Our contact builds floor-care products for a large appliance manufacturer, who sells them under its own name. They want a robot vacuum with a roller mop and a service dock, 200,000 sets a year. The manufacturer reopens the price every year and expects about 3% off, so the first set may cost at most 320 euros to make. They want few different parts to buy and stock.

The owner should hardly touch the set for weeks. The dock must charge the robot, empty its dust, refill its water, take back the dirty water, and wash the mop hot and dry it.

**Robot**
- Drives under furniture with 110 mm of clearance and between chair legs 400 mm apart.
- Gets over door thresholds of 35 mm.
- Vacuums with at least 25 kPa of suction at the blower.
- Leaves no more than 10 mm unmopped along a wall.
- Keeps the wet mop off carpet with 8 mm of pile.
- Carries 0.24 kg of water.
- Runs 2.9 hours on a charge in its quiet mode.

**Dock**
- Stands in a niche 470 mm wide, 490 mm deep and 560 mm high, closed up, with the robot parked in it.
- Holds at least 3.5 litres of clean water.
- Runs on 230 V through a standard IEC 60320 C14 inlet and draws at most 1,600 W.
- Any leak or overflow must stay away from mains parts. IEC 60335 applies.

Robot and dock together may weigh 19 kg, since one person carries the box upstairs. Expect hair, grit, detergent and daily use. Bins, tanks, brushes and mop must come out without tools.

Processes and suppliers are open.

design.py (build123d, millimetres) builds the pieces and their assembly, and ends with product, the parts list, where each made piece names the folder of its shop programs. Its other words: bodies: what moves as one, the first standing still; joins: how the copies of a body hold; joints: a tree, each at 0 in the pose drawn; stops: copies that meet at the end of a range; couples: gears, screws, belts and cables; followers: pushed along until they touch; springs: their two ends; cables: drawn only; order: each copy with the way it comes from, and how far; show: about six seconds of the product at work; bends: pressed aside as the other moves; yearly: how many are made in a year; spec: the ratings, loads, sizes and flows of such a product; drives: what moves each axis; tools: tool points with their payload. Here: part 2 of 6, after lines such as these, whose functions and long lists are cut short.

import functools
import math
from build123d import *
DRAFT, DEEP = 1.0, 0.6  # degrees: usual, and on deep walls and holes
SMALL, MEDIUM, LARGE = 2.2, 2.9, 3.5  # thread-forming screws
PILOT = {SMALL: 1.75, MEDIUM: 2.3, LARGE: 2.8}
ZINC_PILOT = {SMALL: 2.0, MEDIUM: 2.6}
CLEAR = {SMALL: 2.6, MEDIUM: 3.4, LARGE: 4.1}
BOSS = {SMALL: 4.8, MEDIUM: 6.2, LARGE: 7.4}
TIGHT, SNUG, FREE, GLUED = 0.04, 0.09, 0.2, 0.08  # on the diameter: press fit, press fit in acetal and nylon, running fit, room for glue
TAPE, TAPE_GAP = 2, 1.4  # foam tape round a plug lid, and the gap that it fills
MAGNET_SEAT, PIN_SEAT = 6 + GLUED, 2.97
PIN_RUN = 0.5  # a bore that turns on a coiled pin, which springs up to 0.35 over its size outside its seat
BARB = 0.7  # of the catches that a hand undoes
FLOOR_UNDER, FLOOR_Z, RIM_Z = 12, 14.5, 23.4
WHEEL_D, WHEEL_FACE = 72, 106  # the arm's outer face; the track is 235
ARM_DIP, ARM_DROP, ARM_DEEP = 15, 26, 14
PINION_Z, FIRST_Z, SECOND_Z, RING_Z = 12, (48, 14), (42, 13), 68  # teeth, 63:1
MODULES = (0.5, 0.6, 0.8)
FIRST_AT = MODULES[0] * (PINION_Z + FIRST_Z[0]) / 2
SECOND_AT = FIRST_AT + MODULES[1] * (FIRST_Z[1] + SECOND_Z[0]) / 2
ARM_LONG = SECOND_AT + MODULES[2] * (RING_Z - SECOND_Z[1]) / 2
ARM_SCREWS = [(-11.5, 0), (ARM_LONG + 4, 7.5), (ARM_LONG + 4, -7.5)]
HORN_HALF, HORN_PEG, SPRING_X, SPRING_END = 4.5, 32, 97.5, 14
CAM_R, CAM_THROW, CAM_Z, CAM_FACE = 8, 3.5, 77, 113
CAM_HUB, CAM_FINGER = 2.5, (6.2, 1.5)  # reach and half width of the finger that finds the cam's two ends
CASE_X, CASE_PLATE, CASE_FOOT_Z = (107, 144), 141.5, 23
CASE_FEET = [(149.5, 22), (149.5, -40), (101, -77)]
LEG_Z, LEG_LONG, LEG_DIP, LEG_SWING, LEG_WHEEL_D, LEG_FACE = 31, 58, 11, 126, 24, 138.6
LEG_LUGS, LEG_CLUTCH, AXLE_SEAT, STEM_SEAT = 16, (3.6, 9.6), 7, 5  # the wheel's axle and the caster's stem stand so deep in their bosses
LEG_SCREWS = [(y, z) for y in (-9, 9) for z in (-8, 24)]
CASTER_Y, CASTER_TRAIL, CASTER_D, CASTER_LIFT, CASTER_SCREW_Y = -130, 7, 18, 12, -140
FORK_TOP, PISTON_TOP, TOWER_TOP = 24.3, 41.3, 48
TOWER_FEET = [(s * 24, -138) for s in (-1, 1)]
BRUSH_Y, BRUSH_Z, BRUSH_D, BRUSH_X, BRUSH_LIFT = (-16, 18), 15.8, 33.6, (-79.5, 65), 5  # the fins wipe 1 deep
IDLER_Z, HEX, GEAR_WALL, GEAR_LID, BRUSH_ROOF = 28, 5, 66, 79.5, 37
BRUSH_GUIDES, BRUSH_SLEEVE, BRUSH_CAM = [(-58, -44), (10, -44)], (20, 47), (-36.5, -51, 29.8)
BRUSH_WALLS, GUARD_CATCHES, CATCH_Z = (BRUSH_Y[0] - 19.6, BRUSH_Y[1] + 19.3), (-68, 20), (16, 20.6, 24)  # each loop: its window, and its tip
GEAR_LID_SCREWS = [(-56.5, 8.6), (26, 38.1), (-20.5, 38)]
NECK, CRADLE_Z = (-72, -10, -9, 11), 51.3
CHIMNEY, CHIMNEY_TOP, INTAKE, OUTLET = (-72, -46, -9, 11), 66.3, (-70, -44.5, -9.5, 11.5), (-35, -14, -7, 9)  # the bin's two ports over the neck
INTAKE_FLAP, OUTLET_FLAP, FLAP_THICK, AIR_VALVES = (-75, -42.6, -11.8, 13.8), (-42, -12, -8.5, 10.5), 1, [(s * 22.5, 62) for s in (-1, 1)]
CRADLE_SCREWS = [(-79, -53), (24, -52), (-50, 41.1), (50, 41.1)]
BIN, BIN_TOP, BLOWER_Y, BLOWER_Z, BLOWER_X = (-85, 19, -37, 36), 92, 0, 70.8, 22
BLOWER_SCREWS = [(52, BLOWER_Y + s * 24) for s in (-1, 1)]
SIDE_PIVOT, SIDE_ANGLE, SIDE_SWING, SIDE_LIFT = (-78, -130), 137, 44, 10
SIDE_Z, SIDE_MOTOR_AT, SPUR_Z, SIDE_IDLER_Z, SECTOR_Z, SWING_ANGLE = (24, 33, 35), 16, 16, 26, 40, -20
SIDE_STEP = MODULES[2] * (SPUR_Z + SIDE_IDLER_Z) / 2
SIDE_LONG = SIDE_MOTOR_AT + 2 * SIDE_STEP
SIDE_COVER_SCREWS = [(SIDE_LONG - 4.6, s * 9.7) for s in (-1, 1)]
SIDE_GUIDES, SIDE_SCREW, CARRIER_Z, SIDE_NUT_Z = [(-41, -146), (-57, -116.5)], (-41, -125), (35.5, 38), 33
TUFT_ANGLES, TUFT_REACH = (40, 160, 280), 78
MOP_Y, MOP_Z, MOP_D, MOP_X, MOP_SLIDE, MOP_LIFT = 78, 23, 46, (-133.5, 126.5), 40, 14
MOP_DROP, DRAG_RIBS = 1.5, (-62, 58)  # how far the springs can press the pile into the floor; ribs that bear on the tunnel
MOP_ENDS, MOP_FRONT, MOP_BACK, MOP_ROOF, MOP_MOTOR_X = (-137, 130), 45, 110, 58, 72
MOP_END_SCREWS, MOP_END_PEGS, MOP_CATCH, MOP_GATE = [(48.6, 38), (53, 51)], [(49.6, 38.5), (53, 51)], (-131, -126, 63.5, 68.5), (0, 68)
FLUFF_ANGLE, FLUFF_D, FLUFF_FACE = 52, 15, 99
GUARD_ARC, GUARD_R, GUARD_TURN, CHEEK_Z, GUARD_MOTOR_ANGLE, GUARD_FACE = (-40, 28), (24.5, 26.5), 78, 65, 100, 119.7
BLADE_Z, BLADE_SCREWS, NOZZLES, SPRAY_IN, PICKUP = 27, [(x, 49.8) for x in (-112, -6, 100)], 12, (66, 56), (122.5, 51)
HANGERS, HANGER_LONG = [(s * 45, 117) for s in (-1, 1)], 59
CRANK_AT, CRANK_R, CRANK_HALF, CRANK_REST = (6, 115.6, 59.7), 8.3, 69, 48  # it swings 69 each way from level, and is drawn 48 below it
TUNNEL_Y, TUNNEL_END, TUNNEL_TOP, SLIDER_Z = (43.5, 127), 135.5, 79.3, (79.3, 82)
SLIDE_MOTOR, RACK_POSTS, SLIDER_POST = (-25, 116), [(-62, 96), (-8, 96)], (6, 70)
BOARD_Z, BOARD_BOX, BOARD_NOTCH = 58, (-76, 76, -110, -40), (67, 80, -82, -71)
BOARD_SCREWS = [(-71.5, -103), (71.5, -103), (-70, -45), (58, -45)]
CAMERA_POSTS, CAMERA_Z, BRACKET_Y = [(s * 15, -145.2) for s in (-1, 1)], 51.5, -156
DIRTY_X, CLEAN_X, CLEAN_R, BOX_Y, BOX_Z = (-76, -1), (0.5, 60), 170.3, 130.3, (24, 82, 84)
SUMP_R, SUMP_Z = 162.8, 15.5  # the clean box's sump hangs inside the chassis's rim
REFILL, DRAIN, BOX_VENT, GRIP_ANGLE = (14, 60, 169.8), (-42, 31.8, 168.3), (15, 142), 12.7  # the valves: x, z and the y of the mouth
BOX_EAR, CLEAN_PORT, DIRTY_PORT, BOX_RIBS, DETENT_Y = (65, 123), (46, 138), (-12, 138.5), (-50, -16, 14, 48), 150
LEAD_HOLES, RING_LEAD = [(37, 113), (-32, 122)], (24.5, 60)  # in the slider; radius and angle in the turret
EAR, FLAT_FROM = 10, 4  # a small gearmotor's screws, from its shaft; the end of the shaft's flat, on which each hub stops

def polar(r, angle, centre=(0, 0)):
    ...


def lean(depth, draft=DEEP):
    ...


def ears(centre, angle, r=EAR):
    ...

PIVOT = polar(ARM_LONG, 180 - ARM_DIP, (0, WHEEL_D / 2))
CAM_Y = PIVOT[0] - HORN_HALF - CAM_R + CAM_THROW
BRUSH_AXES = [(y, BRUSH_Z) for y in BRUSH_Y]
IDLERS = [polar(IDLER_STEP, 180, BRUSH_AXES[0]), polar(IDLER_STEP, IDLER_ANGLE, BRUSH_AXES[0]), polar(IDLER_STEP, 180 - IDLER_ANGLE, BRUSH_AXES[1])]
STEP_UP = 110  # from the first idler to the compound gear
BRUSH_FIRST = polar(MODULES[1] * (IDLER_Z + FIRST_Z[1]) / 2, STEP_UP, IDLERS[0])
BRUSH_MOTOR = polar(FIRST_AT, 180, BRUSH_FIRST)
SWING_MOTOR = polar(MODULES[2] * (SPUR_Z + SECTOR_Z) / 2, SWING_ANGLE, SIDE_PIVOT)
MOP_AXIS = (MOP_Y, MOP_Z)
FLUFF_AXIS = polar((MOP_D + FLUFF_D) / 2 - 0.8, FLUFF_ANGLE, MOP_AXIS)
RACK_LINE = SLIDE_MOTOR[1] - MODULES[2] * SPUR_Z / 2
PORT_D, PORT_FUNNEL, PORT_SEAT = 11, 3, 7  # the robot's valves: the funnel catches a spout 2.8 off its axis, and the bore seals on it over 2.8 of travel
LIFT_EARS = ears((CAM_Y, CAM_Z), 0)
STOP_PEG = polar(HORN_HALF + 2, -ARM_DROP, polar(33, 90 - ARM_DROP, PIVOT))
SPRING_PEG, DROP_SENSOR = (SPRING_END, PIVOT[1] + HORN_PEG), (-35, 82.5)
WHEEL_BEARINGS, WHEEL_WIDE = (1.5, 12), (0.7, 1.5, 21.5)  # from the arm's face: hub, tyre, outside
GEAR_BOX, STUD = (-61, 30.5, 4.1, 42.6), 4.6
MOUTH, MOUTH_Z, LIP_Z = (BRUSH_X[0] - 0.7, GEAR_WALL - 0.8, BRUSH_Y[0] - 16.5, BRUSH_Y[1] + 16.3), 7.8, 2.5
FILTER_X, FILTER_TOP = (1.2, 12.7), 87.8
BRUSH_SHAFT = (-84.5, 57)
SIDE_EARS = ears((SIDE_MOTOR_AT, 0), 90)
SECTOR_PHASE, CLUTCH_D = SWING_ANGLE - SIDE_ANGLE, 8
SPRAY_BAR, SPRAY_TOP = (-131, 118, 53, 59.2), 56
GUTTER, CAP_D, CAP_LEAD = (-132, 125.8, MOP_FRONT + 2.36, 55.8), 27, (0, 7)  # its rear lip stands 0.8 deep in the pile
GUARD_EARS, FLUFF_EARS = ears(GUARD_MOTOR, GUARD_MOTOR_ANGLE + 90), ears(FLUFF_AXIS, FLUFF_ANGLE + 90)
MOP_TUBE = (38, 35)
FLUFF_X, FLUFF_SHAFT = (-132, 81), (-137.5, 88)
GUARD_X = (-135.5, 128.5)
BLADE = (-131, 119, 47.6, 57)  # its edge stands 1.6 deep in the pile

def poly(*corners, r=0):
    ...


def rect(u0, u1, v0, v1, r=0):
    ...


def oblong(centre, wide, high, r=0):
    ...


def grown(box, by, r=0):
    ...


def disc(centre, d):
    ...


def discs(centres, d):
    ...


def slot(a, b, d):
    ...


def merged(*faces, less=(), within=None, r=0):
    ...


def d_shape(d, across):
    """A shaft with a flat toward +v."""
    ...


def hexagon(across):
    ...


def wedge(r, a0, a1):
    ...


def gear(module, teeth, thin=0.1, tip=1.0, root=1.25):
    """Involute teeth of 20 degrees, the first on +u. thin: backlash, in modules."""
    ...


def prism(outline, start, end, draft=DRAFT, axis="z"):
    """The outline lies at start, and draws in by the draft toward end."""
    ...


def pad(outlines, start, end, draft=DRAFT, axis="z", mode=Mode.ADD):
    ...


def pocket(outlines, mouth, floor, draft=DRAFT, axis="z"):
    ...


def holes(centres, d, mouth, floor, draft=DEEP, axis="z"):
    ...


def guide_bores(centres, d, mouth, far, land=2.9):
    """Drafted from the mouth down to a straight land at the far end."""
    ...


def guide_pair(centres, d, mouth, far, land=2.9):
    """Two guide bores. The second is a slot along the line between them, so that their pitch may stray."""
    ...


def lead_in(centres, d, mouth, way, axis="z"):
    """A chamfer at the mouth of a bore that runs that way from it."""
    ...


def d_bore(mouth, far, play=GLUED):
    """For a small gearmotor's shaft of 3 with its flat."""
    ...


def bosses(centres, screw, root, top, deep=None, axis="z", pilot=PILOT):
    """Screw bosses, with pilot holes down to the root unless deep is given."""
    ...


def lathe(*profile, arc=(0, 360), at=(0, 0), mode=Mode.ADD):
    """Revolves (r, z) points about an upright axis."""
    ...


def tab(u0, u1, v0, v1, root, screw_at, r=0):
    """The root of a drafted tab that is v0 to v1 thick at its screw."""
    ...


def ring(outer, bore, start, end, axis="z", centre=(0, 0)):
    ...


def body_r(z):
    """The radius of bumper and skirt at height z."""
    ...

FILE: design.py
# ======== Robot


def make_left_wheel_case():
    with BuildPart() as part:
        inner, outer = CASE_X
        fender = lambda w, low: poly((-73 + w, low), (40.5 - w, low), (40.5 - w, 52 - 0.4 * w), (15 - 0.4 * w, 77 - w), (-26 + 0.2 * w, 77 - w), (-44 + 0.2 * w, 70.3 - w), (-73 + w, 70.3 - w), r=4 - w)
        pad(fender(0, 14.8), inner, outer, DEEP, "x")
        pad(rect(-76, 21, 64, 87, 3), inner, inner + 2.5, DRAFT, "x")  # the fin
        pocket(fender(2.1, 5), inner, CASE_PLATE, DEEP, "x")
        pad(disc(PIVOT, 32.7), CASE_PLATE, WHEEL_FACE + 0.3, DEEP, "x")  # the eye that the arm swings in
        holes([PIVOT], 28.3, WHEEL_FACE + 0.3, outer, axis="x")
        bosses(LIFT_EARS, SMALL, inner + 2.5, CAM_FACE, 7, "x")
        bosses([(DROP_SENSOR[0] + 9, DROP_SENSOR[1])], SMALL, inner + 2.5, CAM_FACE, 7, "x")
        reach, half = CAM_FINGER
        sweep_room = merged(disc((CAM_Y, CAM_Z), 2 * reach + 0.6), within=rect(CAM_Y - 9, CAM_Y + 9, CAM_Z - 9, CAM_Z + half + 0.04))  # its two edges stop the cam's finger
        pocket([merged(disc((CAM_Y, CAM_Z), 8), sweep_room), disc(DROP_SENSOR, 3.6)], inner, inner + 2.5, 0, "x")
        pad(slot(STOP_PEG, (STOP_PEG[0] + 4.5, STOP_PEG[1]), 4.1), inner, 101.8, DEEP, "x")  # stops the arm both ways
        pad(disc(SPRING_PEG, 7.4), inner, 101.4, DEEP, "x")
        pad(disc(SPRING_PEG, 4.8), 101.4, SPRING_X - 3, DEEP, "x")
        holes([SPRING_PEG], 3.6, inner + 2.5, 103, axis="x")
        holes([(0, LEG_Z)], 9, CASE_PLATE, outer, axis="x")
        holes([(y, LEG_Z + z) for y, z in LEG_SCREWS], 3.4, CASE_PLATE, outer, axis="x")
        foot = (CASE_FOOT_Z, CASE_FOOT_Z + 2.5)
        pad([tab(y - 4.5, y + 4.5, *foot, outer - 1, x) for x, y in CASE_FEET[:2]], outer - 1, 154, DEEP, "x")
        x, y = CASE_FEET[2]
        for end in (x - 4.5, inner + 14):
            pad(tab(y - 4.5, y + 5.5, *foot, inner, x), inner, end, DEEP, "x")
        holes(CASE_FEET, CLEAR[MEDIUM], CASE_FOOT_Z - 1, CASE_FOOT_Z + 4, 0)
    return part.part


def make_right_wheel_case():
    return mirror(make_left_wheel_case(), Plane.YZ)


def arm_outline(by=0):
    """x runs from the pivot to the axle, z outboard."""
    nose, tail = 16 - by, 14 - by
    with BuildSketch(mode=Mode.PRIVATE) as sketch:
        with BuildLine():
            ThreePointArc((0, nose), (-nose, 0), (0, -nose))
            Polyline((0, -nose), (38, -nose), (ARM_LONG, -tail))
            ThreePointArc((ARM_LONG, -tail), (ARM_LONG + tail - 2, 0), (ARM_LONG, tail))
            Polyline((ARM_LONG, tail), (38, nose), (0, nose))
        make_face()
    return sketch.face()


def make_left_arm():
    with BuildPart() as part:
        upright = Rot(0, 0, ARM_DIP)
        pad(arm_outline(), 0, -ARM_DEEP, DEEP)
        pad(disc((ARM_LONG, 0), 62.2), 0, -2)  # this shield closes the wheel's ring gear
        ring(61.6, 57.8, 0, WHEEL_WIDE[0] / 2, centre=(ARM_LONG, 0))
        pad(upright * rect(-HORN_HALF, HORN_HALF, 10, 36, 2), 0, -4, DEEP)  # the horn, for cam and spring
        pad(upright * rect(20, 27, 6, STOP_PEG[1] - PIVOT[1] - 2.15, 1), 0, -4, DEEP)  # takes a foot's weight off the cam
        pad(upright * disc((0, HORN_PEG), 3.7), -4, SPRING_X - 3 - WHEEL_FACE, DEEP)
        pocket(arm_outline(1.9), -ARM_DEEP, -2, DEEP)
        pad(disc((0, 0), 28.1), 0, 20, DEEP)  # the sleeve round the motor is the arm's journal
        holes([(0, 0)], 25, 20, 0)
        holes([(0, 0)], 6.6, 0, -2)
        holes(ears((0, 0), 90, 8.5), 3.3, 0, -2)
        pad([slot(c, (c[0] + u, c[1] + v), 5) for c, (u, v) in zip(ARM_SCREWS, ((-1.6, 0), (1.3, 1.3), (1.3, -1.3)))], -2, -ARM_DEEP, DEEP)
        holes(ARM_SCREWS, PILOT[SMALL], -ARM_DEEP, -4)
        pad(disc((FIRST_AT, 0), 6), -2, -2.8)
        holes([(FIRST_AT, 0)], 3.1, -2.8, -0.9, 0)
        holes([(SECOND_AT, 0)], 13, 0, -2)
        pad(disc((ARM_LONG, 0), 6.8), 0, 1.5)
        seat = WHEEL_BEARINGS[0] - AXLE_SEAT  # the axle's full 5 mm carries the wheel, and its thread only keeps it in
        pad(disc((ARM_LONG, 0), 9.2), -2, seat - 1.5, DEEP)
        pad(disc((ARM_LONG, 0), 6.6), seat - 1.5, -13, DEEP)
        holes([(ARM_LONG, 0)], 5.03, WHEEL_BEARINGS[0], seat, 0)
        lead_in([(ARM_LONG, 0)], 4.8, WHEEL_BEARINGS[0], -1)
        holes([(ARM_LONG, 0)], PILOT[MEDIUM], seat, -13)
    return part.part


def make_right_arm():
    return mirror(make_left_arm(), Plane.XZ)


def make_arm_cover():
    with BuildPart() as part:
        pad(arm_outline(0.15), -ARM_DEEP, -ARM_DEEP - 2)
        pad(disc((FIRST_AT, 0), 7.6), -ARM_DEEP, -13.2)
        pad(disc((SECOND_AT, 0), 6.6), -ARM_DEEP, -7.5, DEEP)
        holes([(FIRST_AT, 0)], PIN_SEAT, -13.2, -15.2, 0)  # blind, as in the arm: this pin is carried at both ends
        holes([(SECOND_AT, 0)], PIN_SEAT, -7.5, -14.5, 0)
        lead_in([(FIRST_AT, 0)], PIN_SEAT, -13.2, -1)
        lead_in([(SECOND_AT, 0)], PIN_SEAT, -7.5, -1)
        holes(ARM_SCREWS, CLEAR[SMALL], -ARM_DEEP - 2, -ARM_DEEP)
    return part.part


def make_motor_pinion():
    with BuildPart() as part:
        pad(gear(MODULES[0], PINION_Z), 0, 7, 0)
        holes([(0, 0)], 1.94, 0, 7, 0)  # on the knurl of a shaft of 2; a flat ram presses it flush with the shaft's end
        lead_in([(0, 0)], 1.8, 0, 1)
    return part.part


def make_first_gear():
    with BuildPart() as part:
        pad(gear(MODULES[1], FIRST_Z[1]), 0, 6, 0)
        pad(gear(MODULES[0], FIRST_Z[0]), 6, 10, 0)
        pocket(merged(disc((0, 0), 19), less=[disc((0, 0), 7)]), 10, 8, 0)
        holes([(0, 0)], 3.15, 0, 10, 0)
    return part.part


def make_second_gear():
    with BuildPart() as part:
        pad(gear(MODULES[1], SECOND_Z[0]), -5, 0, 0)
        pad(gear(MODULES[2], SECOND_Z[1]), 0, 8, 0)
        pocket(merged(disc((0, 0), 20), less=[disc((0, 0), 7.5)]), -5, -2.2, 0)
        holes([(0, 0)], 3.15, -5, 8, 0)
    return part.part


def make_wheel_hub():
    with BuildPart() as part:
        back, _, front = WHEEL_WIDE
        pad(disc((0, 0), 62.2), back, front, DEEP)
        holes([(0, 0)], 57.4, front, 9.5)
        pocket(gear(MODULES[2], RING_Z, -0.1, 1.25, 0.75), back, 7, 0)  # the teeth inside the wheel
        pad(disc((0, 0), 15.4), 9.5, WHEEL_BEARINGS[1] + 5, DEEP)
        pad(disc((0, 0), 15.4), 7, WHEEL_BEARINGS[0], DEEP)
        pad([Rot(0, 0, 72 * k) * rect(6.5, 29.5, -0.8, 0.8) for k in range(5)], 9.5, 16, DEEP)
        holes([(0, 0)], 9.4, 12, 6.5)
        for z in WHEEL_BEARINGS:
            holes([(0, 0)], 11 - SNUG, z, z + 5, 0)  # seats of the 685 bearings
        lead_in([(0, 0)], 11 - SNUG, WHEEL_BEARINGS[0], 1)
        lead_in([(0, 0)], 11 - SNUG, WHEEL_BEARINGS[1] + 5, -1)
    return part.part


def make_tyre():
    with BuildPart() as part:
        back, low, high = WHEEL_WIDE
        mid, lugs = (low + high) / 2, 20
        for k, end in enumerate((low, high)):
            pad(disc((0, 0), WHEEL_D), mid, end, DRAFT)
            pocket([Rot(0, 0, 360 / lugs * (n + k / 2 + 0.25)) * poly((34, -1.3), (38, -2.4), (38, 2.4), (34, 1.3)) for n in range(lugs)], end, mid + (1 if k else -1), DRAFT)
        holes([(0, 0)], 60.6, back, high)  # stretched over the hub
    return part.part


def cam_hub():
    reach, half = CAM_FINGER
    return merged(disc((0, 0), 6.4), merged(disc((0, 0), 2 * reach), within=rect(0, 10, -half, half)))


def make_lift_cam():
    with BuildPart() as part:
        pad(disc((CAM_THROW, 0), 2 * CAM_R), 0, 5, 0)
        pad(cam_hub(), 0, -CAM_HUB, 0)
        d_bore(-CAM_HUB, 5)
    return part.part


def make_leg():
    """x runs from the shaft to the small wheel, z inboard.
    That wheel rolls forward only, so the swing of the leg vaults the robot 39 up and about 100 ahead, until its tyres stand on the step."""
    with BuildPart() as part:
        pad(slot((0, 0), (LEG_LONG, 0), 15), 0, 3.3)
        pad(disc((0, 0), 13), 3.3, 10, DEEP)
        pad([rect(3, LEG_LONG - LEG_WHEEL_D / 2 - 1, s * 3.6, s * 5.6) for s in (-1, 1)], 3.3, 9.5)
        pad(disc((LEG_LONG, 0), 7), 3.3, LEG_CLUTCH[0] - 0.1)
        holes([(LEG_LONG, 0)], PIN_SEAT, LEG_CLUTCH[0], 0, 0)
        bore, flat = 6 + GLUED, 5.4 + GLUED  # slips onto the motor's shaft of 6, with draft from both ends
        pocket(d_shape(bore, flat), 3.6, 6.4, 0)
        for mouth, land in ((0, 3.6), (10, 6.4)):
            pocket(d_shape(bore + 2 * lean(3.6), flat + 2 * lean(3.6)), mouth, land, DEEP)
    return part.part


def make_leg_wheel():
    with BuildPart() as part:
        r, wide = LEG_WHEEL_D / 2, 5.6
        pad(disc((0, 0), LEG_WHEEL_D), 0, wide)
        notch = poly((r - 1.3, -0.5), (r + 1, -1.4), (r + 1, 1.4), (r - 1.3, 0.5))
        pocket([Rot(0, 0, 360 / LEG_LUGS * (k + 0.5)) * notch for k in range(LEG_LUGS)], wide, 0)
        for face, floor in ((0, 1.4), (wide, wide - 1.4)):
            pocket(merged(disc((0, 0), 17.4), less=[disc((0, 0), 12.6)]), face, floor, 0)
        holes([(0, 0)], 7.6, 0, wide)  # stretched over the freewheel
    return part.part


# ======== Robot


def make_caster_tower():
    with BuildPart() as part:
        box = (-16.4, 16.4, CASTER_Y - 16.4, CASTER_Y + 16.4)
        pad(grown(box, 2.1, 5), FLOOR_Z, PISTON_TOP + 2.3, DEEP)
        pad(discs(CAMERA_POSTS, 7), FLOOR_Z, CAMERA_Z, DEEP)
        pocket(grown(box, 0.1, 3), FLOOR_Z, PISTON_TOP, DEEP)
        for x, y in TOWER_FEET:
            pad(rect(math.copysign(17.5, x), x + math.copysign(4, x), y - 5.5, y + 5.5), FLOOR_Z, 24.5, DEEP)
            pocket(rect(math.copysign(20.3, x), x + math.copysign(6, x), y - 3.9, y + 3.9), FLOOR_Z, 22, DEEP)
        bosses(ears((0, CASTER_SCREW_Y), 0), SMALL, PISTON_TOP + 2.3, TOWER_TOP, 7, pilot=ZINC_PILOT)
        holes(CAMERA_POSTS, ZINC_PILOT[MEDIUM], CAMERA_Z, CAMERA_Z - 8.5)
        holes([(0, CASTER_Y)], 9.4, PISTON_TOP, TOWER_TOP)
        holes([(0, CASTER_SCREW_Y)], 4.4, PISTON_TOP, TOWER_TOP)
        holes(TOWER_FEET, CLEAR[MEDIUM], 24.5, 22)
    return part.part


def make_caster_piston():
    with BuildPart() as part:
        low, nut = FLOOR_Z + CASTER_LIFT, (0, CASTER_SCREW_Y - CASTER_Y)
        pad(oblong((0, 0), 32.2, 32.2, 3), low, PISTON_TOP, DEEP)
        pocket(oblong((0, 0), 28.4, 28.4, 1.2), low, PISTON_TOP - 2.4, DEEP)
        pad(disc((0, 0), 9.4), PISTON_TOP - 1, FORK_TOP + STEM_SEAT + 0.2, DEEP)
        pad(disc(nut, 7.4), PISTON_TOP - 1, PISTON_TOP - 6, DEEP)
        guide_bores([(0, 0)], 5.15, PISTON_TOP, FORK_TOP + STEM_SEAT, 7.5)
        holes([nut], 3.5, PISTON_TOP - 6, PISTON_TOP)
        holes([nut], 4, PISTON_TOP, PISTON_TOP - 4, 0)
        holes([(0, 9)], 5, PISTON_TOP, PISTON_TOP - 0.6, 20)  # sinks the gate
    return part.part


def make_caster_fork():
    with BuildPart() as part:
        pad(disc((0, 0), 32.2), FORK_TOP, 5, 2)
        holes([(0, 0)], 27.4, 5, FORK_TOP - 2.3)
        pad([rect(s * 6.4, s * 9, -11, 12) for s in (-1, 1)], FORK_TOP - 1, 5, DEEP)
        pocket(rect(-6.5, 6.5, 5, 20), 5, FORK_TOP - 2.3, DEEP)
        pocket(rect(-10, 10, 15.3, 18), 4, FORK_TOP, DEEP)  # a flat for the gate, clear of the tower
        pad(disc((0, 0), 6.2), FORK_TOP - 1, 17.6, DEEP)
        pocket(poly((-17, 4), (0, 4), (-17, FLOOR_UNDER + 2.5)), -20, 20, 0, "x")  # its front is a skid, which lifts the robot over a door strip
        pad(disc((0, 0), 9.4), FORK_TOP, FORK_TOP + STEM_SEAT, DEEP)
        holes([(0, 0)], 5.03, FORK_TOP + STEM_SEAT, FORK_TOP, 0)
        lead_in([(0, 0)], 5.03, FORK_TOP + STEM_SEAT, -1)
        holes([(0, 0)], PILOT[MEDIUM], FORK_TOP, 17.6)
        holes([(CASTER_TRAIL, CASTER_D / 2)], 3, 20, -20, 0, "x")
    return part.part


def make_caster_roller():
    with BuildPart() as part:
        r, bore = CASTER_D / 2, (3 + PIN_RUN) / 2
        lathe((bore, 0), (bore + 0.1, 6), (3.4, 6), (3.5, 1.2), (r - 3, 1.2), (r - 2.7, 6), (r - 1.4, 6), (r - 0.3, 3.5), (r, 0), (r - 0.3, -3.5), (r - 1.4, -6), (r - 2.7, -6), (r - 3, -1.2), (3.5, -1.2), (3.4, -6), (bore + 0.1, -6))
    return part.part


# ======== Robot: main brushes and the dust path


def gear_room():
    """The gear case's hollow with its bores, which a slide forms."""
    with BuildPart(mode=Mode.PRIVATE) as room:
        pad(grown(GEAR_BOX, -2.3, 3), GEAR_LID, GEAR_WALL + 2.5, DEEP, "x")
        pocket([slot(at, (at[0] + u, at[1] + v), 5.2) for at, (u, v) in zip(GEAR_LID_SCREWS, ((-4, -4), (4, 4), (0, 5)))], GEAR_WALL + 2, GEAR_LID, DEEP, "x")
        pad(discs(GEAR_LID_SCREWS, PILOT[SMALL]), GEAR_LID, GEAR_LID - 9, DEEP, "x")
        holes(IDLERS[:1], STUD + 0.06, GEAR_WALL + 2.5, GEAR_WALL + 8.5, axis="x")  # the input idler's stud
        pad(discs(IDLERS[1:] + [BRUSH_FIRST], PIN_SEAT), GEAR_WALL + 3, GEAR_WALL + 0.8, 0, "x")  # blind, as in the lid
        bores = discs(BRUSH_AXES, 8.2) + [disc(BRUSH_MOTOR, 6.6)] + discs(ears(BRUSH_MOTOR, 90, 8.5), 3.3)
        pad(bores, GEAR_WALL + 3, GEAR_WALL - 1, 0, "x")
    return room.part


def make_brush_housing():
    with BuildPart() as part:
        rim, (front, back), end = 10, BRUSH_WALLS, BRUSH_X[0] - 0.7
        pad(rect(end - 3.4, GEAR_WALL + 2, front, back, 2), BRUSH_ROOF, rim, DEEP)
        case = rect(GEAR_WALL + 0.4, GEAR_LID + 2, *GEAR_BOX[:2])
        for z in GEAR_BOX[2:]:
            pad(case, BRUSH_ROOF, z, DEEP)
        pad(rect(GEAR_WALL, GEAR_WALL + 1, BRUSH_MOTOR[0] - 6, BRUSH_MOTOR[0] + 6), GEAR_BOX[3] - 2, 16, 0)  # the motor's seat
        pocket(rect(GEAR_LID, 90, -70, 40), 0, 50, 0)
        pad([rect(x - 4, x + 4, y, front + 1) for x, y in BRUSH_GUIDES] + [rect(BRUSH_CAM[0] - 12.5, BRUSH_CAM[0] - 5.5, BRUSH_CAM[1] - 7, front + 1, 1)], BRUSH_ROOF, BRUSH_ROOF - 2.5, DEEP)
        for z in BRUSH_SLEEVE:  # 27 long, for a load 31 behind them
            pad(discs(BRUSH_GUIDES, 8.4), BRUSH_ROOF, z, DEEP)
        low, top, _ = CATCH_Z
        for y, s in zip(BRUSH_WALLS, (-1, 1)):  # the guard's loops snap over these
            barb = poly((y - s, low + 0.5), (y - 0.25 * s, low + 0.5), (y + (BARB + 0.1) * s, top - 1), (y + (BARB + 0.1) * s, top - 0.45), (y - 0.25 * s, top + 0.15), (y - s, top + 0.15))
            for x in GUARD_CATCHES:
                pad(barb, x - 2.4, x + 2.4, 0, "x")
        pocket(rect(end, GEAR_WALL, front + 2.3, back - 2.3, 1), rim, BRUSH_ROOF - 2.2, DEEP)
        pocket([poly((y - 4.8, 5), (y + 4.8, 5), (y + 4.6, BRUSH_Z + 4.6), (y - 4.6, BRUSH_Z + 4.6), r=4.4) for y in BRUSH_Y], -90, end + 2, 0, "x")
        pad(grown(NECK, 1.8, 4), BRUSH_ROOF, 45, DEEP)
        pocket(grown(NECK, 0, 2), BRUSH_ROOF - 3, 45, DEEP)
        guide_pair(BRUSH_GUIDES, 4.1, *BRUSH_SLEEVE[::-1])
        add(gear_room(), mode=Mode.SUBTRACT)
    return part.part


def make_gear_lid():
    with BuildPart() as part:
        pad(grown(GEAR_BOX, -0.3, 1), GEAR_LID, GEAR_LID + 2, DRAFT, "x")
        pad(discs(IDLERS[1:], 6.4) + [disc(polar(5.5, STEP_UP + 180, IDLERS[0]), 4.4)], GEAR_LID, GEAR_WALL + 8.3, DEEP, "x")  # keep the idlers in line
        pad(discs(IDLERS[1:] + [BRUSH_FIRST], 6), GEAR_LID + 2, GEAR_LID + 2.6, 20, "x")
        holes(IDLERS[1:], 3.22, GEAR_WALL + 8.3, GEAR_LID + 1.5, axis="x")
        holes([BRUSH_FIRST], 3.1, GEAR_LID, GEAR_LID + 1.5, axis="x")
        holes(BRUSH_AXES, 5.2, GEAR_LID, GEAR_LID + 2, axis="x")
        holes(GEAR_LID_SCREWS, CLEAR[SMALL], GEAR_LID + 2, GEAR_LID, axis="x")
    return part.part


def idler(module, teeth, wide, pin=3):
    with BuildPart() as part:
        pad(gear(module, teeth), 0, wide, 0)
        pocket(merged(disc((0, 0), module * teeth - 5.5), less=[disc((0, 0), pin + 3.6)]), wide, wide - 3, 0)
        holes([(0, 0)], pin + 0.15, 0, wide, 0)
    return part.part


def make_brush_idler():
    return idler(MODULES[1], IDLER_Z, 5)


def make_input_idler():
    return idler(MODULES[1], IDLER_Z, 5, STUD + 0.05)


def make_brush_gear():
    """With the hexagon dog that drives the brush."""
    with BuildPart() as part:
        pad(gear(MODULES[1], IDLER_Z), 0, 5, 0)
        pad(disc((0, 0), 8), 0, -3, 0)
        pad(hexagon(HEX), -3, -11, 0)
        pad(disc((0, 0), 7), 5, 10.2, DEEP)
        pad(disc((0, 0), 5), 10.2, 12.5, 0)
        pocket(merged(disc((0, 0), 12), less=[disc((0, 0), 7)]), 5, 2.2, 0)
        holes([(0, 0)], 2.4, 12.5, -11)
    return part.part


def brush_section(fins):
    hub = merged(disc((0, 0), 21), less=[Rot(0, 0, 120 * k) * merged(disc((0, 0), 17.6), less=[disc((0, 0), 9)], within=Pos(*polar(1, 60)) * wedge(12, 0, 120), r=0.6) for k in range(3)] + [hexagon(HEX)])
    blade = merged(poly((9, -2.2), (17.4, 2), (17.4, 3.6), (9, -0.2)), within=disc((0, 0), BRUSH_D))
    return merged(hub, *(Rot(0, 0, 360 * k / fins) * blade for k in range(fins)))


def make_front_brush():
    with BuildPart() as part:
        pad(brush_section(6), 0, BRUSH_X[1] - BRUSH_X[0], 0)
    return part.part


def make_rear_brush():
    with BuildPart() as part:
        pad(brush_section(9), 0, BRUSH_X[1] - BRUSH_X[0], 0)
    return part.part


def make_brush_shaft():
    with BuildPart() as part:
        pad(hexagon(HEX), 0, BRUSH_SHAFT[1] - BRUSH_SHAFT[0], 0)
    return part.part


def make_brush_journal():
    with BuildPart() as part:
        pad(disc((0, 0), 9), 5, 0, DEEP)
        pocket(hexagon(HEX - SNUG), 5, 0, 0)
    return part.part


def guard_windows(s):
    """The windows of the front loops (s = -1) or the rear ones."""
    return [prism(rect(x - 2.7, x + 2.7, *CATCH_Z[:2]), BRUSH_WALLS[s > 0] - 0.3 * s, 200 * s, 0, "y") for x in GUARD_CATCHES]


def make_brush_guard():  # a fingertip pulls it off by its two front tabs
    with BuildPart() as part:
        top, end, (front, back) = 10, MOUTH[0], BRUSH_WALLS
        pad(merged(rect(end - 3.4, GEAR_WALL + 0.4, front, back, 1), *(rect(x - 5, x + 5, front - 5.5, back + 1.8, 0.6) for x in GUARD_CATCHES)), top, MOUTH_Z, 0)
        pad(rect(end, GEAR_WALL - 1, BRUSH_Y[1] + 16.6, BRUSH_Y[1] + 18.4), MOUTH_Z, LIP_Z, DRAFT)  # the lip that seals to the floor
        pocket(grown(MOUTH, 0, 1), MOUTH_Z, top)
        pad([rect(end - 3.2, end - 0.3, y - 4, y + 4) for y in BRUSH_Y], top, BRUSH_Z - 4.6)  # under the journals
        for y, s in zip(BRUSH_WALLS, (-1, 1)):
            pad([rect(x - 4.4, x + 4.4, y, y + 1.6 * s) for x in GUARD_CATCHES], top, CATCH_Z[2], DEEP)
            add(guard_windows(s), mode=Mode.SUBTRACT)
    return part.part


def make_cradle():
    with BuildPart() as part:
        under = CRADLE_Z - 2.3
        pad(merged(rect(-87, 84, -49, 37.9, 2), *(slot((x, y), (x, 0), 9) for x, y in CRADLE_SCREWS[:2]), *(rect(x - 4, x + 4, 30, 44, 1) for x, _ in CRADLE_SCREWS[2:]), less=[rect(-63.5, 18, -60, -39.3)]), under, CRADLE_Z, 0)
        pad(grown(NECK, 4, 6), under, BRUSH_ROOF + BRUSH_LIFT + 0.5, DEEP)
        pad(grown(NECK, 7.4, 9.4), under, under - 1.8)
        pocket(grown(NECK, 2.2, 4.2), BRUSH_ROOF + BRUSH_LIFT + 0.5, CRADLE_Z, DEEP)  # the neck floats in this, with a labyrinth gap
        pocket(grown(NECK, 5.6, 7.6), CRADLE_Z, CRADLE_Z - 2.1)  # for the gasket under the bin
        pad([rect(BIN[0] - 1.5, BIN[0] + 0.35, -20, 20), rect(-40, 0, BIN[3] - 0.2, BIN[3] + 1.6)], CRADLE_Z, CRADLE_Z + 6)  # the first backs the bin against the blower's seal
        pad([rect(-66, -56, BIN[2] - 1.9, BIN[2] - 0.1), rect(-30, 10, BIN[2] - 1.9, BIN[2] - 0.1), rect(BIN[1] + 0.1, BIN[1] + 1.9, -34, -20), rect(BIN[1] + 0.1, BIN[1] + 1.9, 20, 33)], CRADLE_Z, CRADLE_Z + 6)
        bosses(BLOWER_SCREWS, MEDIUM, CRADLE_Z, BLOWER_Z - 6)
        bosses(BOARD_SCREWS[2:], SMALL, CRADLE_Z, BOARD_Z)
        holes(CRADLE_SCREWS, CLEAR[MEDIUM], CRADLE_Z, under)
    return part.part


def make_dust_bin():
    with BuildPart() as part:
        pad(grown(BIN, 0, 5), BIN_TOP, CRADLE_Z, DEEP)
        pocket(grown(BIN, -1.8, 3.2), BIN_TOP, CRADLE_Z + 1.8, DEEP)
        # The robot's suction lifts the flap on the chimney. The dock's suction shuts it, opens the flap under the floor, and draws air along the floor from the two valves
        pad(grown(CHIMNEY, 3.8, 5.8), CRADLE_Z + 1, CHIMNEY_TOP, DEEP)
        pocket(grown(CHIMNEY, 2.2, 4.2), CRADLE_Z, CHIMNEY_TOP - 1.6, DEEP)
        pocket(grown(INTAKE, 0, 3.5), CHIMNEY_TOP - 1.6, CHIMNEY_TOP)
        pocket(grown(OUTLET, 0, 3), CRADLE_Z + 1.8, CRADLE_Z)
        holes(AIR_VALVES, 14 + GLUED, BIN[0] - 1, BIN[0] + 4, 0, "x")
        # The filter's guides, and the frame that the suction draws it onto
        front, back = FILTER_X
        pad([rect(x, x + 2.1, y, y + 5) for x in (front - 2.1, back) for y in (BIN[2] + 0.8, BIN[3] - 5.8)], CRADLE_Z + 1, FILTER_TOP, DEEP)
        pad(rect(back + 0.1, back + 1.9, BIN[2] + 3, BIN[3] - 3), CRADLE_Z + 1, CRADLE_Z + 5, DEEP)
        holes([(BLOWER_Y, BLOWER_Z)], 22, BIN[1] + 1, BIN[1] - 4, 0, "x")
    return part.part


def flap(box):
    """Rubber, bonded along its -x edge."""
    with BuildPart() as part:
        pad(grown(box, 0, 4), 0, FLAP_THICK, 0)
    return part.part


def make_intake_flap():
    return flap(INTAKE_FLAP)


def make_outlet_flap():
    return flap(OUTLET_FLAP)


def make_bin_lid():
    with BuildPart() as part:
        pad(grown(BIN, 0, 5), BIN_TOP, BIN_TOP + 2)
        pad(grown(BIN, -1.8 - TAPE_GAP, 1.8), BIN_TOP, BIN_TOP - 4, DEEP)
        pocket(grown(BIN, -4.7, 0.5), BIN_TOP - 4, BIN_TOP, DEEP)
        pad(rect(FILTER_X[1] + 0.2, FILTER_X[1] + 2, BIN[2] + 4, BIN[3] - 4), BIN_TOP, FILTER_TOP + 0.2, DEEP)  # closes the filter's frame
        pad(rect(FILTER_X[1] + 0.3, FILTER_X[1] + 1.9, BIN[2] + 5.8, BIN[3] - 5.8), FILTER_TOP + 0.2, FILTER_TOP - 2.5, DEEP)
        grips = [rect(x, x + 16, -15, 15, 5) for x in (-74, -50)]
        pad(grips, BIN_TOP, BIN_TOP - 8)
        pocket([rect(x + 1.7, x + 14.3, -13.3, 13.3, 3.3) for x in (-74, -50)], BIN_TOP + 2, BIN_TOP - 6.3)
    return part.part


def make_blower_seal():
    with BuildPart() as part:
        ring(35, 26, 0, 3)
    return part.part


def box_outline(span, r, by=0):
    return merged(disc((0, 0), 2 * (r - by)), within=rect(span[0] + by, span[1] - by, BOX_Y + by, 200), r=max(4 - by, 0.5))


def water_box(span, r, valve, detents=()):
    with BuildPart() as part:
        pad(box_outline(span, r), BOX_Z[1], BOX_Z[0], DEEP)
        pocket(box_outline(span, r, 1.6), BOX_Z[1], BOX_Z[0] + 1.6, DEEP)
        holes([valve[:2]], PORT_D + GLUED, 180, 160, 0, "y")
        if detents:
            holes(detents, 2.4, BOX_Z[0], BOX_Z[0] + 0.7, 30)
    return part.part


def make_dirty_box():
    return water_box(DIRTY_X, body_r(BOX_Z[1]), DRAIN, [(x, DETENT_Y) for x in BOX_RIBS[:2]])


def make_dirty_box_lid():
    with BuildPart() as part:
        r = body_r(BOX_Z[1])
        pad(box_outline(DIRTY_X, r), *BOX_Z[1:], 0)
        pad(merged(box_outline(DIRTY_X, r, 1.6 + TAPE_GAP), less=[box_outline(DIRTY_X, r, 4.2)]), BOX_Z[1], BOX_Z[1] - 3, 0)
        pad(Rot(0, 0, GRIP_ANGLE) * rect(-14, 14, r - 2.8, r - 1, 0.6), BOX_Z[2], BOX_Z[2] + 2.5)  # the ridge that a fingertip pulls
        holes([DIRTY_PORT], 6, *BOX_Z[1:], 0)  # the water drips in here, and the air leaves
    return part.part


def make_clean_box():  # 113 ml, of which 11 in its sump
    with BuildPart() as part:
        add(water_box(CLEAN_X, CLEAN_R, REFILL))
        pad(box_outline(CLEAN_X, SUMP_R, 0.8), BOX_Z[0] + 0.5, SUMP_Z, DEEP)
        pocket(box_outline(CLEAN_X, SUMP_R, 2.4), BOX_Z[0] + 1.7, SUMP_Z + 1.6, DEEP)
    return part.part


def make_clean_box_lid():
    with BuildPart() as part:
        pad(merged(box_outline(CLEAN_X, CLEAN_R), slot(BOX_EAR, (CLEAN_X[1] - 6, BOX_Y + 5), 7)), *BOX_Z[1:], 0)
        pad(merged(box_outline(CLEAN_X, CLEAN_R, 1.7), less=[box_outline(CLEAN_X, CLEAN_R, 2.9)]), BOX_Z[1], BOX_Z[1] - 2, 0)
        holes([CLEAN_PORT, BOX_VENT], 4 + GLUED, *BOX_Z[1:], 0)
        holes([BOX_EAR], CLEAR[SMALL], *BOX_Z[1:])
    return part.part


# ======== Robot: side brush


def make_spur_pinion():  # on the small gearmotors
    with BuildPart() as part:
        pad(gear(MODULES[2], SPUR_Z), 0, 6, 0)
        d_bore(0, 6)
    return part.part


def make_swing_pinion():  # on the slip clutch
    with BuildPart() as part:
        pad(gear(MODULES[2], SPUR_Z), 0, 6, 0)
        holes([(0, 0)], CLUTCH_D - SNUG, 0, 6, 0)
        lead_in([(0, 0)], CLUTCH_D - SNUG, 0, 1)
    return part.part


def make_side_carrier():
    with BuildPart() as part:
        low, top = CARRIER_Z
        swing, lift = ears(SWING_MOTOR, SWING_ANGLE + 90), ears(SIDE_SCREW, 90)
        pad(poly((-83, -134.5), (-63, -152), (-36, -152), (-36, -111), (-62, -111), (-83, -125.5), r=3), low, top)
        pad(discs(SIDE_GUIDES, 8.2), top, low + 14, DEEP)
        guide_pair(SIDE_GUIDES, 4.1, low + 14, low)
        pad(disc(SIDE_PIVOT, 6.4), top, low + 9, DEEP)
        holes([SIDE_PIVOT], PILOT[MEDIUM], low, low + 9)
        pad(discs(swing + lift, BOSS[SMALL]), low, top - 6.5, DEEP)
        holes(swing + lift, PILOT[SMALL], top, top - 6.5)
        holes([SWING_MOTOR, SIDE_SCREW], 4.4, top, low)
    return part.part


def side_outline(by=0):
    return slot((0, 0), (SIDE_LONG, 0), 27.2 - 2 * by)


def make_side_arm():
    """x runs from the pivot to the brush."""
    with BuildPart() as part:
        low, top, _ = SIDE_Z
        pad(side_outline(), top, low, DEEP)
        pad(merged(Rot(0, 0, SECTOR_PHASE) * gear(MODULES[2], SECTOR_Z), within=wedge(20, SECTOR_PHASE - SIDE_SWING - 10.5, SECTOR_PHASE + 13.5)), top, top - 5, 0)
        pocket(side_outline(1.7), top, low + 2, DEEP)
        pad(disc((0, 0), 8), low + 2, top, DEEP)
        guide_bores([(0, 0)], 4.15, top, low, 7)
        bosses(SIDE_EARS + SIDE_COVER_SCREWS, SMALL, low + 2, top, 7.6)
        idle = (SIDE_MOTOR_AT + SIDE_STEP, 0)
        pad(discs([idle], 6), low + 2, low + 2.4)
        holes([idle], 3 - SNUG, low + 2.4, low + 0.8, 0)  # blind, as in the cover
        lead_in([idle], 2.7, low + 2.4, -1)
        holes([(SIDE_LONG, 0)], 7.2, low + 2, low)
    return part.part


def make_side_arm_cover():
    with BuildPart() as part:
        _, low, top = SIDE_Z
        pad(side_outline(), low, top)
        pad(discs(SIDE_EARS, 5), top, top + 1.5)
        pad(discs([(0, 0)], 8), top, CARRIER_Z[0] - 0.2)
        pad(disc((SIDE_LONG, 0), 2.9), low, low - 3, 0)
        holes([(0, 0), (SIDE_MOTOR_AT, 0)], 4.2, low, top + 2)
        pad(disc((SIDE_MOTOR_AT + SIDE_STEP, 0), 6), top, top + 0.8, 20)
        holes([(SIDE_MOTOR_AT + SIDE_STEP, 0)], 3.1, low, low + 1.9, 0)
        holes(SIDE_EARS + SIDE_COVER_SCREWS, CLEAR[SMALL], low, top + 2)
    return part.part


def make_side_idler():
    return idler(MODULES[2], SIDE_IDLER_Z, 6)


def make_side_gear():  # with the square shaft of the brush
    with BuildPart() as part:
        pad(gear(MODULES[2], SPUR_Z), 26.3, 32.5, 0)
        pad(disc((0, 0), 7), 26.3, 23.7, 0)
        pad(oblong((0, 0), 5, 5, 0.8), 23.7, 16.5, 0)
        # The shaft is split, and its two prongs snap through the hub in any quarter turn
        pad(poly((-1.8, 17), (-1.8, 14.9), (-2.5, 14.1), (-2.5, 13.8), (-1.6, 12.8), (1.6, 12.8), (2.5, 13.8), (2.5, 14.1), (1.8, 14.9), (1.8, 17)), -1.5, 1.5, 0, "y")
        holes([(0, 0)], 3.2, 32.5, 25)
        pocket(rect(-0.8, 0.8, -3, 3), 12, 23.5, 0)
    return part.part


def make_side_hub():
    with BuildPart() as part:
        lathe((0, 13), (12.5, 13), (12.4, 14), (10.5, 15.2), (4.9, 15.6), (4.8, 23.5), (0, 23.5))
        pad([Rot(0, 0, a) * rect(5, 12, -3.2, 3.2) for a in TUFT_ANGLES], 13, 10, 0)
        pocket([Rot(0, 0, a) * rect(6.3, 14, -1.48, 1.48) for a in TUFT_ANGLES], 10, 13, 0)
        pocket(oblong((0, 0), 5.2, 5.2, 0.6), 23.5, 16.5, DEEP)
        pocket(oblong((0, 0), 3.9, 3.9, 0.4), 13, 17)
        holes([(0, 0)], 6.4, 13, 14.8)  # the prongs catch under this ledge
    return part.part


# ======== Robot: mop


def make_slider():
    with BuildPart() as part:
        low, top = SLIDER_Z
        x, y, z = CRANK_AT
        pad(poly((-70, 62), (56, 62), (56, 128.5), (-60, 128.5), (-70, 118), r=3), low, top)
        pocket([slot((u, v), (u + MOP_SLIDE, v), 6.5) for u, v in RACK_POSTS + [SLIDER_POST]], top, low)
        pad(discs(HANGERS, 6.4), top, low + 8, DEEP)
        holes(HANGERS, PILOT[MEDIUM], low, low + 8)
        pad(discs(ears(SLIDE_MOTOR, 0), BOSS[SMALL]), top, low + 6.5, DEEP)
        holes(ears(SLIDE_MOTOR, 0), PILOT[SMALL], low, low + 6.5)
        holes([SLIDE_MOTOR], 4.4, low, top)
        pocket([slot(at, (at[0], 135), 4.4) for at in LEAD_HOLES], top, low)  # open to the edge, for leads with their plugs on
        pad(discs([(s * 32, 107.3) for s in (-1, 1)], 3.6), low, MOP_ROOF + MOP_LIFT, DEEP)  # the lift's upper stops
        pad(rect(x - 3.9, x + 0.5, y - 5, y + 5), low, z - EAR - 3.5, DEEP)
        pocket(rect(x, x + 1, y - 6, y + 6), low, 0, 0)
        holes([(y, z)], 4.4, x + 1, x - 5, 0, "x")
        holes(ears((y, z), 90), PILOT[SMALL], x + 1, x - 5, 0, "x")
    return part.part


def make_rack():
    with BuildPart() as part:
        m, low = MODULES[2], SLIDER_Z[1] + 0.3
        pitch, half = math.pi * m, lambda h: (math.pi / 2 - 0.1) * m / 2 - lean(h, 20)
        teeth = [SLIDE_MOTOR[0] + pitch * (k + 0.5) for k in range(-18, 2)]
        edge = [(u + side * half(h), RACK_LINE + h) for u in teeth for side, h in ((-1, -1.25 * m), (-1, m), (1, m), (1, -1.25 * m))]
        pad(poly((edge[-1][0], RACK_LINE - 4), (edge[0][0], RACK_LINE - 4), *edge), low, low + 6, 0)
        pad(rect(RACK_POSTS[0][0] - 8, RACK_POSTS[1][0] + 5, RACK_POSTS[0][1] - 5, RACK_LINE - 2, 1), low, low + 2.5, 0)
        holes(RACK_POSTS, CLEAR[MEDIUM], low + 2.5, low)
    return part.part


def crank_levels():
    """Web, hub and pin, each with its height."""
    hub, pin = disc((0, 0), 7), disc((CRANK_R, 0), 4)
    return [(merged(rect(0, CRANK_R, -2, 2), less=[hub, pin]), 3.2), (hub, 6), (pin, 11.8)]

def make_crank():
    with BuildPart() as part:
        for outline, high in crank_levels():
            pad(outline, 0, high, 0)
        d_bore(0, 6)
    return part.part


def make_mop_housing():
    with BuildPart() as part:
        (right, left), top, under = MOP_ENDS, MOP_ROOF, MOP_ROOF - 2.5
        ledge = CRANK_AT[0] - 10.3
        outline = poly((right, MOP_FRONT), (left, MOP_FRONT), (left, 60.8), (88, 60.8), (88, MOP_BACK), (right + 9, MOP_BACK), (right + 9, 88), (right, 88))
        pad(merged(outline, rect(ledge - 8, ledge, 100, 125.5), *(rect(x - 4.1, x + 4.1, 100, y) for x, y in HANGERS), *(rect(x - 1.2, x + 1.2, 100, 125.8) for x in DRAG_RIBS)), top, under, 0)
        pad([rect(x - 1.2, x + 1.2, MOP_BACK - 1.5, 125.8) for x in DRAG_RIBS], under, 32, DEEP)
        pad([rect(right, left, MOP_FRONT, MOP_FRONT + 2.7), rect(right + 9, 88, MOP_BACK - 2.7, MOP_BACK)], under, 14, DEEP)
        end = poly((MOP_FRONT + 1, under), (59, under), (58.7, 47), (51.3, 34), (MOP_FRONT + 1, 34))
        for x, way in ((right, 1), (left, -1)):
            pad(end, x, x + way * 4.5, 0, "x")
            pocket(poly((x + way * 4.5, under), (x + way * 4.2, 33), (x + way * 4.6, 33)), MOP_FRONT + 2.7, 60, 0, "y")
        foot = SLIDER_Z[0] - HANGER_LONG + MOP_DROP
        pad(discs(HANGERS, 8.8), top, foot, DEEP)  # 36 long, for a load 39 ahead of them
        guide_pair(HANGERS, 4.1, foot, top)
        _, far, near, back = MOP_CATCH
        pad(poly((far - 3.6, top), (far - 1.1, top + BARB + 0.1), (far - 0.55, top + BARB + 0.1), (far - 0.05, top)), near + 0.3, back - 0.3, 0, "y")  # the idle end snaps over this
        pad(disc(MOP_GATE, 6), top, top + BARB + 0.1)  # the sprue is cut off here
        pad(discs(BLADE_SCREWS, 5.6), under, BLADE_Z + 0.46, DEEP)
        holes(BLADE_SCREWS, 2.6, top, BLADE_Z + 9)
        holes(BLADE_SCREWS, PILOT[SMALL], BLADE_Z, BLADE_Z + 10)
        pocket(grown(SPRAY_BAR, 0.1, 2.1), under, SPRAY_TOP, 0)  # locates the bar for welding
        holes([SPRAY_IN, PICKUP], 4 + GLUED, top, under, 0)
        holes(MOP_END_PEGS, 3.1, right, right + 5, 0, "x")
        holes(MOP_END_SCREWS, PILOT[SMALL], left, left - 5, 0, "x")
    return part.part


def mop_end_outline(back):
    return poly((MOP_FRONT, 14), (62, 7), (94, 7), (back, 28), (back, 51), (92, 61), (MOP_FRONT, 61), r=3)


def make_mop_drive_end():
    with BuildPart() as part:
        face = MOP_ENDS[1]
        pad(mop_end_outline(108), face, face + 2.5, DRAFT, "x")
        pad(disc(MOP_AXIS, 31), face, MOP_MOTOR_X - 2, DEEP, "x")  # holds the motor inside the roller
        holes([MOP_AXIS], 26.6, face + 2.5, MOP_MOTOR_X, axis="x")
        holes([MOP_AXIS], 7.2, MOP_MOTOR_X, MOP_MOTOR_X - 2, axis="x")
        holes(ears(MOP_AXIS, 0, 8.5), 3.3, MOP_MOTOR_X, MOP_MOTOR_X - 2, axis="x")
        bosses(GUARD_EARS, SMALL, face, GUARD_FACE, axis="x")
        pad(discs(FLUFF_EARS, 5.4), face, FLUFF_FACE + 1, DEEP, "x")
        holes(FLUFF_EARS, 2.6, face + 2.5, FLUFF_FACE + 10, axis="x")
        holes(FLUFF_EARS, PILOT[SMALL], FLUFF_FACE + 1, FLUFF_FACE + 11, axis="x")
        holes(MOP_END_SCREWS, CLEAR[SMALL], face + 2.5, face, axis="x")
        holes(MOP_END_SCREWS, 4.6, face + 2.5, face + 2, axis="x")
    return part.part


def make_mop_idle_end():  # a hand pulls it off with its cheek, and the roller then slides off its shaft
    with BuildPart() as part:
        face = MOP_ENDS[0]
        pad(mop_end_outline(105), face, face - 2.5, DRAFT, "x")
        pad(disc(MOP_AXIS, 11), face, face + 3, 0, "x")
        pad(disc(MOP_AXIS, 6.8), face + 3, face + 4, 0, "x")
        holes([MOP_AXIS], 5 - SNUG, face + 4, face - 1, 0, "x")
        pad(disc(FLUFF_AXIS, 10.2), face, face + 3, 0, "x")
        holes([FLUFF_AXIS], 7 - SNUG, face + 3, face, 0, "x")  # seat of the 683 bearing
        holes([FLUFF_AXIS], 5.6, face, face - 1, axis="x")
        lead_in([MOP_AXIS], 4.7, face + 4, -1, "x")
        lead_in([FLUFF_AXIS], 7 - SNUG, face + 3, -1, "x")
        # Two pegs locate it, two fingers and a tongue take the roof between them, and the loop snaps over the barb
        pad(discs(MOP_END_PEGS, 3), face, face + 3.5, DEEP, "x")
        pad(discs(MOP_END_PEGS, 2.92), face + 3.5, face + 4.2, 30, "x")
        pad([rect(y, y + 7, MOP_ROOF + 0.05, MOP_ROOF + 2.8) for y in (49, 78)] + [rect(MOP_CATCH[2] - 3.5, MOP_CATCH[3] + 3.5, MOP_ROOF + 0.05, MOP_ROOF + 1.9)], face, face + 15, DEEP, "x")
        pad(rect(62, 76, MOP_ROOF - 4.6, MOP_ROOF - 2.55), face, face + 6, DEEP, "x")
        pocket(grown(MOP_CATCH, 0), MOP_ROOF, MOP_ROOF + 2, 0)
    return part.part


def make_motor_cap():  # rubber, it plugs the sleeve round the mop's motor and grips its lead
    with BuildPart() as part:
        pad(disc((0, 0), CAP_D), 0, 2, 0)
        holes([CAP_LEAD], 2, 0, 2, 0)
    return part.part


def make_mop_tube():
    with BuildPart() as part:
        ring(*MOP_TUBE, 0, MOP_X[1] - MOP_X[0])
    return part.part


def mop_hub(bore):
    with BuildPart() as part:
        pad(disc((0, 0), MOP_TUBE[1] - GLUED), 0, 7.5, 0)
        holes([(0, 0)], MOP_TUBE[1] - 4, 7.5, 2.2)
        if bore:
            pad(disc((0, 0), 15), 2.2, 7.5, DEEP)
            holes([(0, 0)], 9.4, 7.5, 5)
            holes([(0, 0)], bore - SNUG, 0, 5, 0)
            lead_in([(0, 0)], bore - SNUG, 0, 1)
        else:
            for root, end in ((2.2, 9), (0, -2.4)):
                pad(disc((0, 0), 9), root, end, DEEP)
            pocket(d_shape(4.05, 3.55), -2.4, 9, 0)
            lead_in([(0, 0)], 4.05, -2.4, 1)
    return part.part


def make_mop_drive_hub():
    return mop_hub(0)


def make_mop_idle_hub():  # seat of a 685 bearing
    return mop_hub(11)


def make_fluffer():
    with BuildPart() as part:
        pad(fluffer_section(), 0, FLUFF_X[1] - FLUFF_X[0], 0)
    return part.part


def fluffer_section():
    rib = merged(poly((3, -0.9), (8, -0.5), (8, 0.5), (3, 0.9)), within=disc((0, 0), FLUFF_D))
    return merged(disc((0, 0), 8), *(Rot(0, 0, 45 * k) * rib for k in range(8)), less=[disc((0, 0), 2.8)])


def make_fluffer_coupling():
    with BuildPart() as part:
        for end in (-6, 7):
            pad(disc((0, 0), 7.4), 0, end)
        holes([(0, 0)], 3 - SNUG, -6, 0, 0)
        lead_in([(0, 0)], 3 - SNUG, -6, 1)
        d_bore(7, 1, -SNUG)
    return part.part


def guard_section(by=0):
    inner, outer = GUARD_R
    return merged(disc((0, 0), 2 * (outer + by)), less=[disc((0, 0), 2 * (inner - by))], within=wedge(30, GUARD_ARC[0] - 2.2 * by, GUARD_ARC[1] + 2.2 * by))


def make_guard():
    with BuildPart() as part:
        pad(guard_section(), 0, GUARD_X[1] - GUARD_X[0], 0)
    return part.part


def cheek(bore, inside, outside, teeth=False):
    """A groove takes the guard's end."""
    with BuildPart() as part:
        plate = [disc((0, 0), bore + 7), merged(disc((0, 0), 2 * GUARD_R[1] + 2.6), within=wedge(30, GUARD_ARC[0] - 3, GUARD_ARC[1] + 3))]
        if teeth:
            plate.append(merged(Rot(0, 0, GUARD_MOTOR_ANGLE) * gear(MODULES[2], CHEEK_Z), within=wedge(30, GUARD_MOTOR_ANGLE - 8.3, GUARD_MOTOR_ANGLE + GUARD_TURN + 7.8)))
        pad(merged(*plate), inside, outside, 0)
        pocket(guard_section(-TIGHT / 2), inside, inside + math.copysign(1.5, outside - inside), 0)
        holes([(0, 0)], bore + FREE, inside, outside, 0)
    return part.part


def make_toothed_cheek():
    return cheek(31, -1.5, 1.1, True)


def make_plain_cheek():
    return cheek(11, 1.5, -1.1)


def make_spray_bar():
    with BuildPart() as part:
        top = SPRAY_TOP
        pad(grown(SPRAY_BAR, 0, 2), top, top - 8, DEEP)
        pocket(grown(SPRAY_BAR, -1.3, 0.8), top, top - 6.6, DEEP)
        step = (SPRAY_BAR[1] - SPRAY_BAR[0]) / NOZZLES
        holes([(SPRAY_BAR[0] + step * (k + 0.5), 56.5) for k in range(NOZZLES)], 1, top - 6.6, top - 8, 0)
    return part.part


def make_scraper():
    with BuildPart() as part:
        pad(grown(BLADE, 0, 0.6), 0, 0.46, 0)
        holes(BLADE_SCREWS, 2.5, 0, 0.46, 0)
    return part.part


def make_gutter():
    with BuildPart() as part:
        pad(grown(GUTTER, 0, 1.8), 23, 11, DEEP)
        pocket(grown(GUTTER, -1.2, 0.6), 23, 12.3, DEEP)
    return part.part
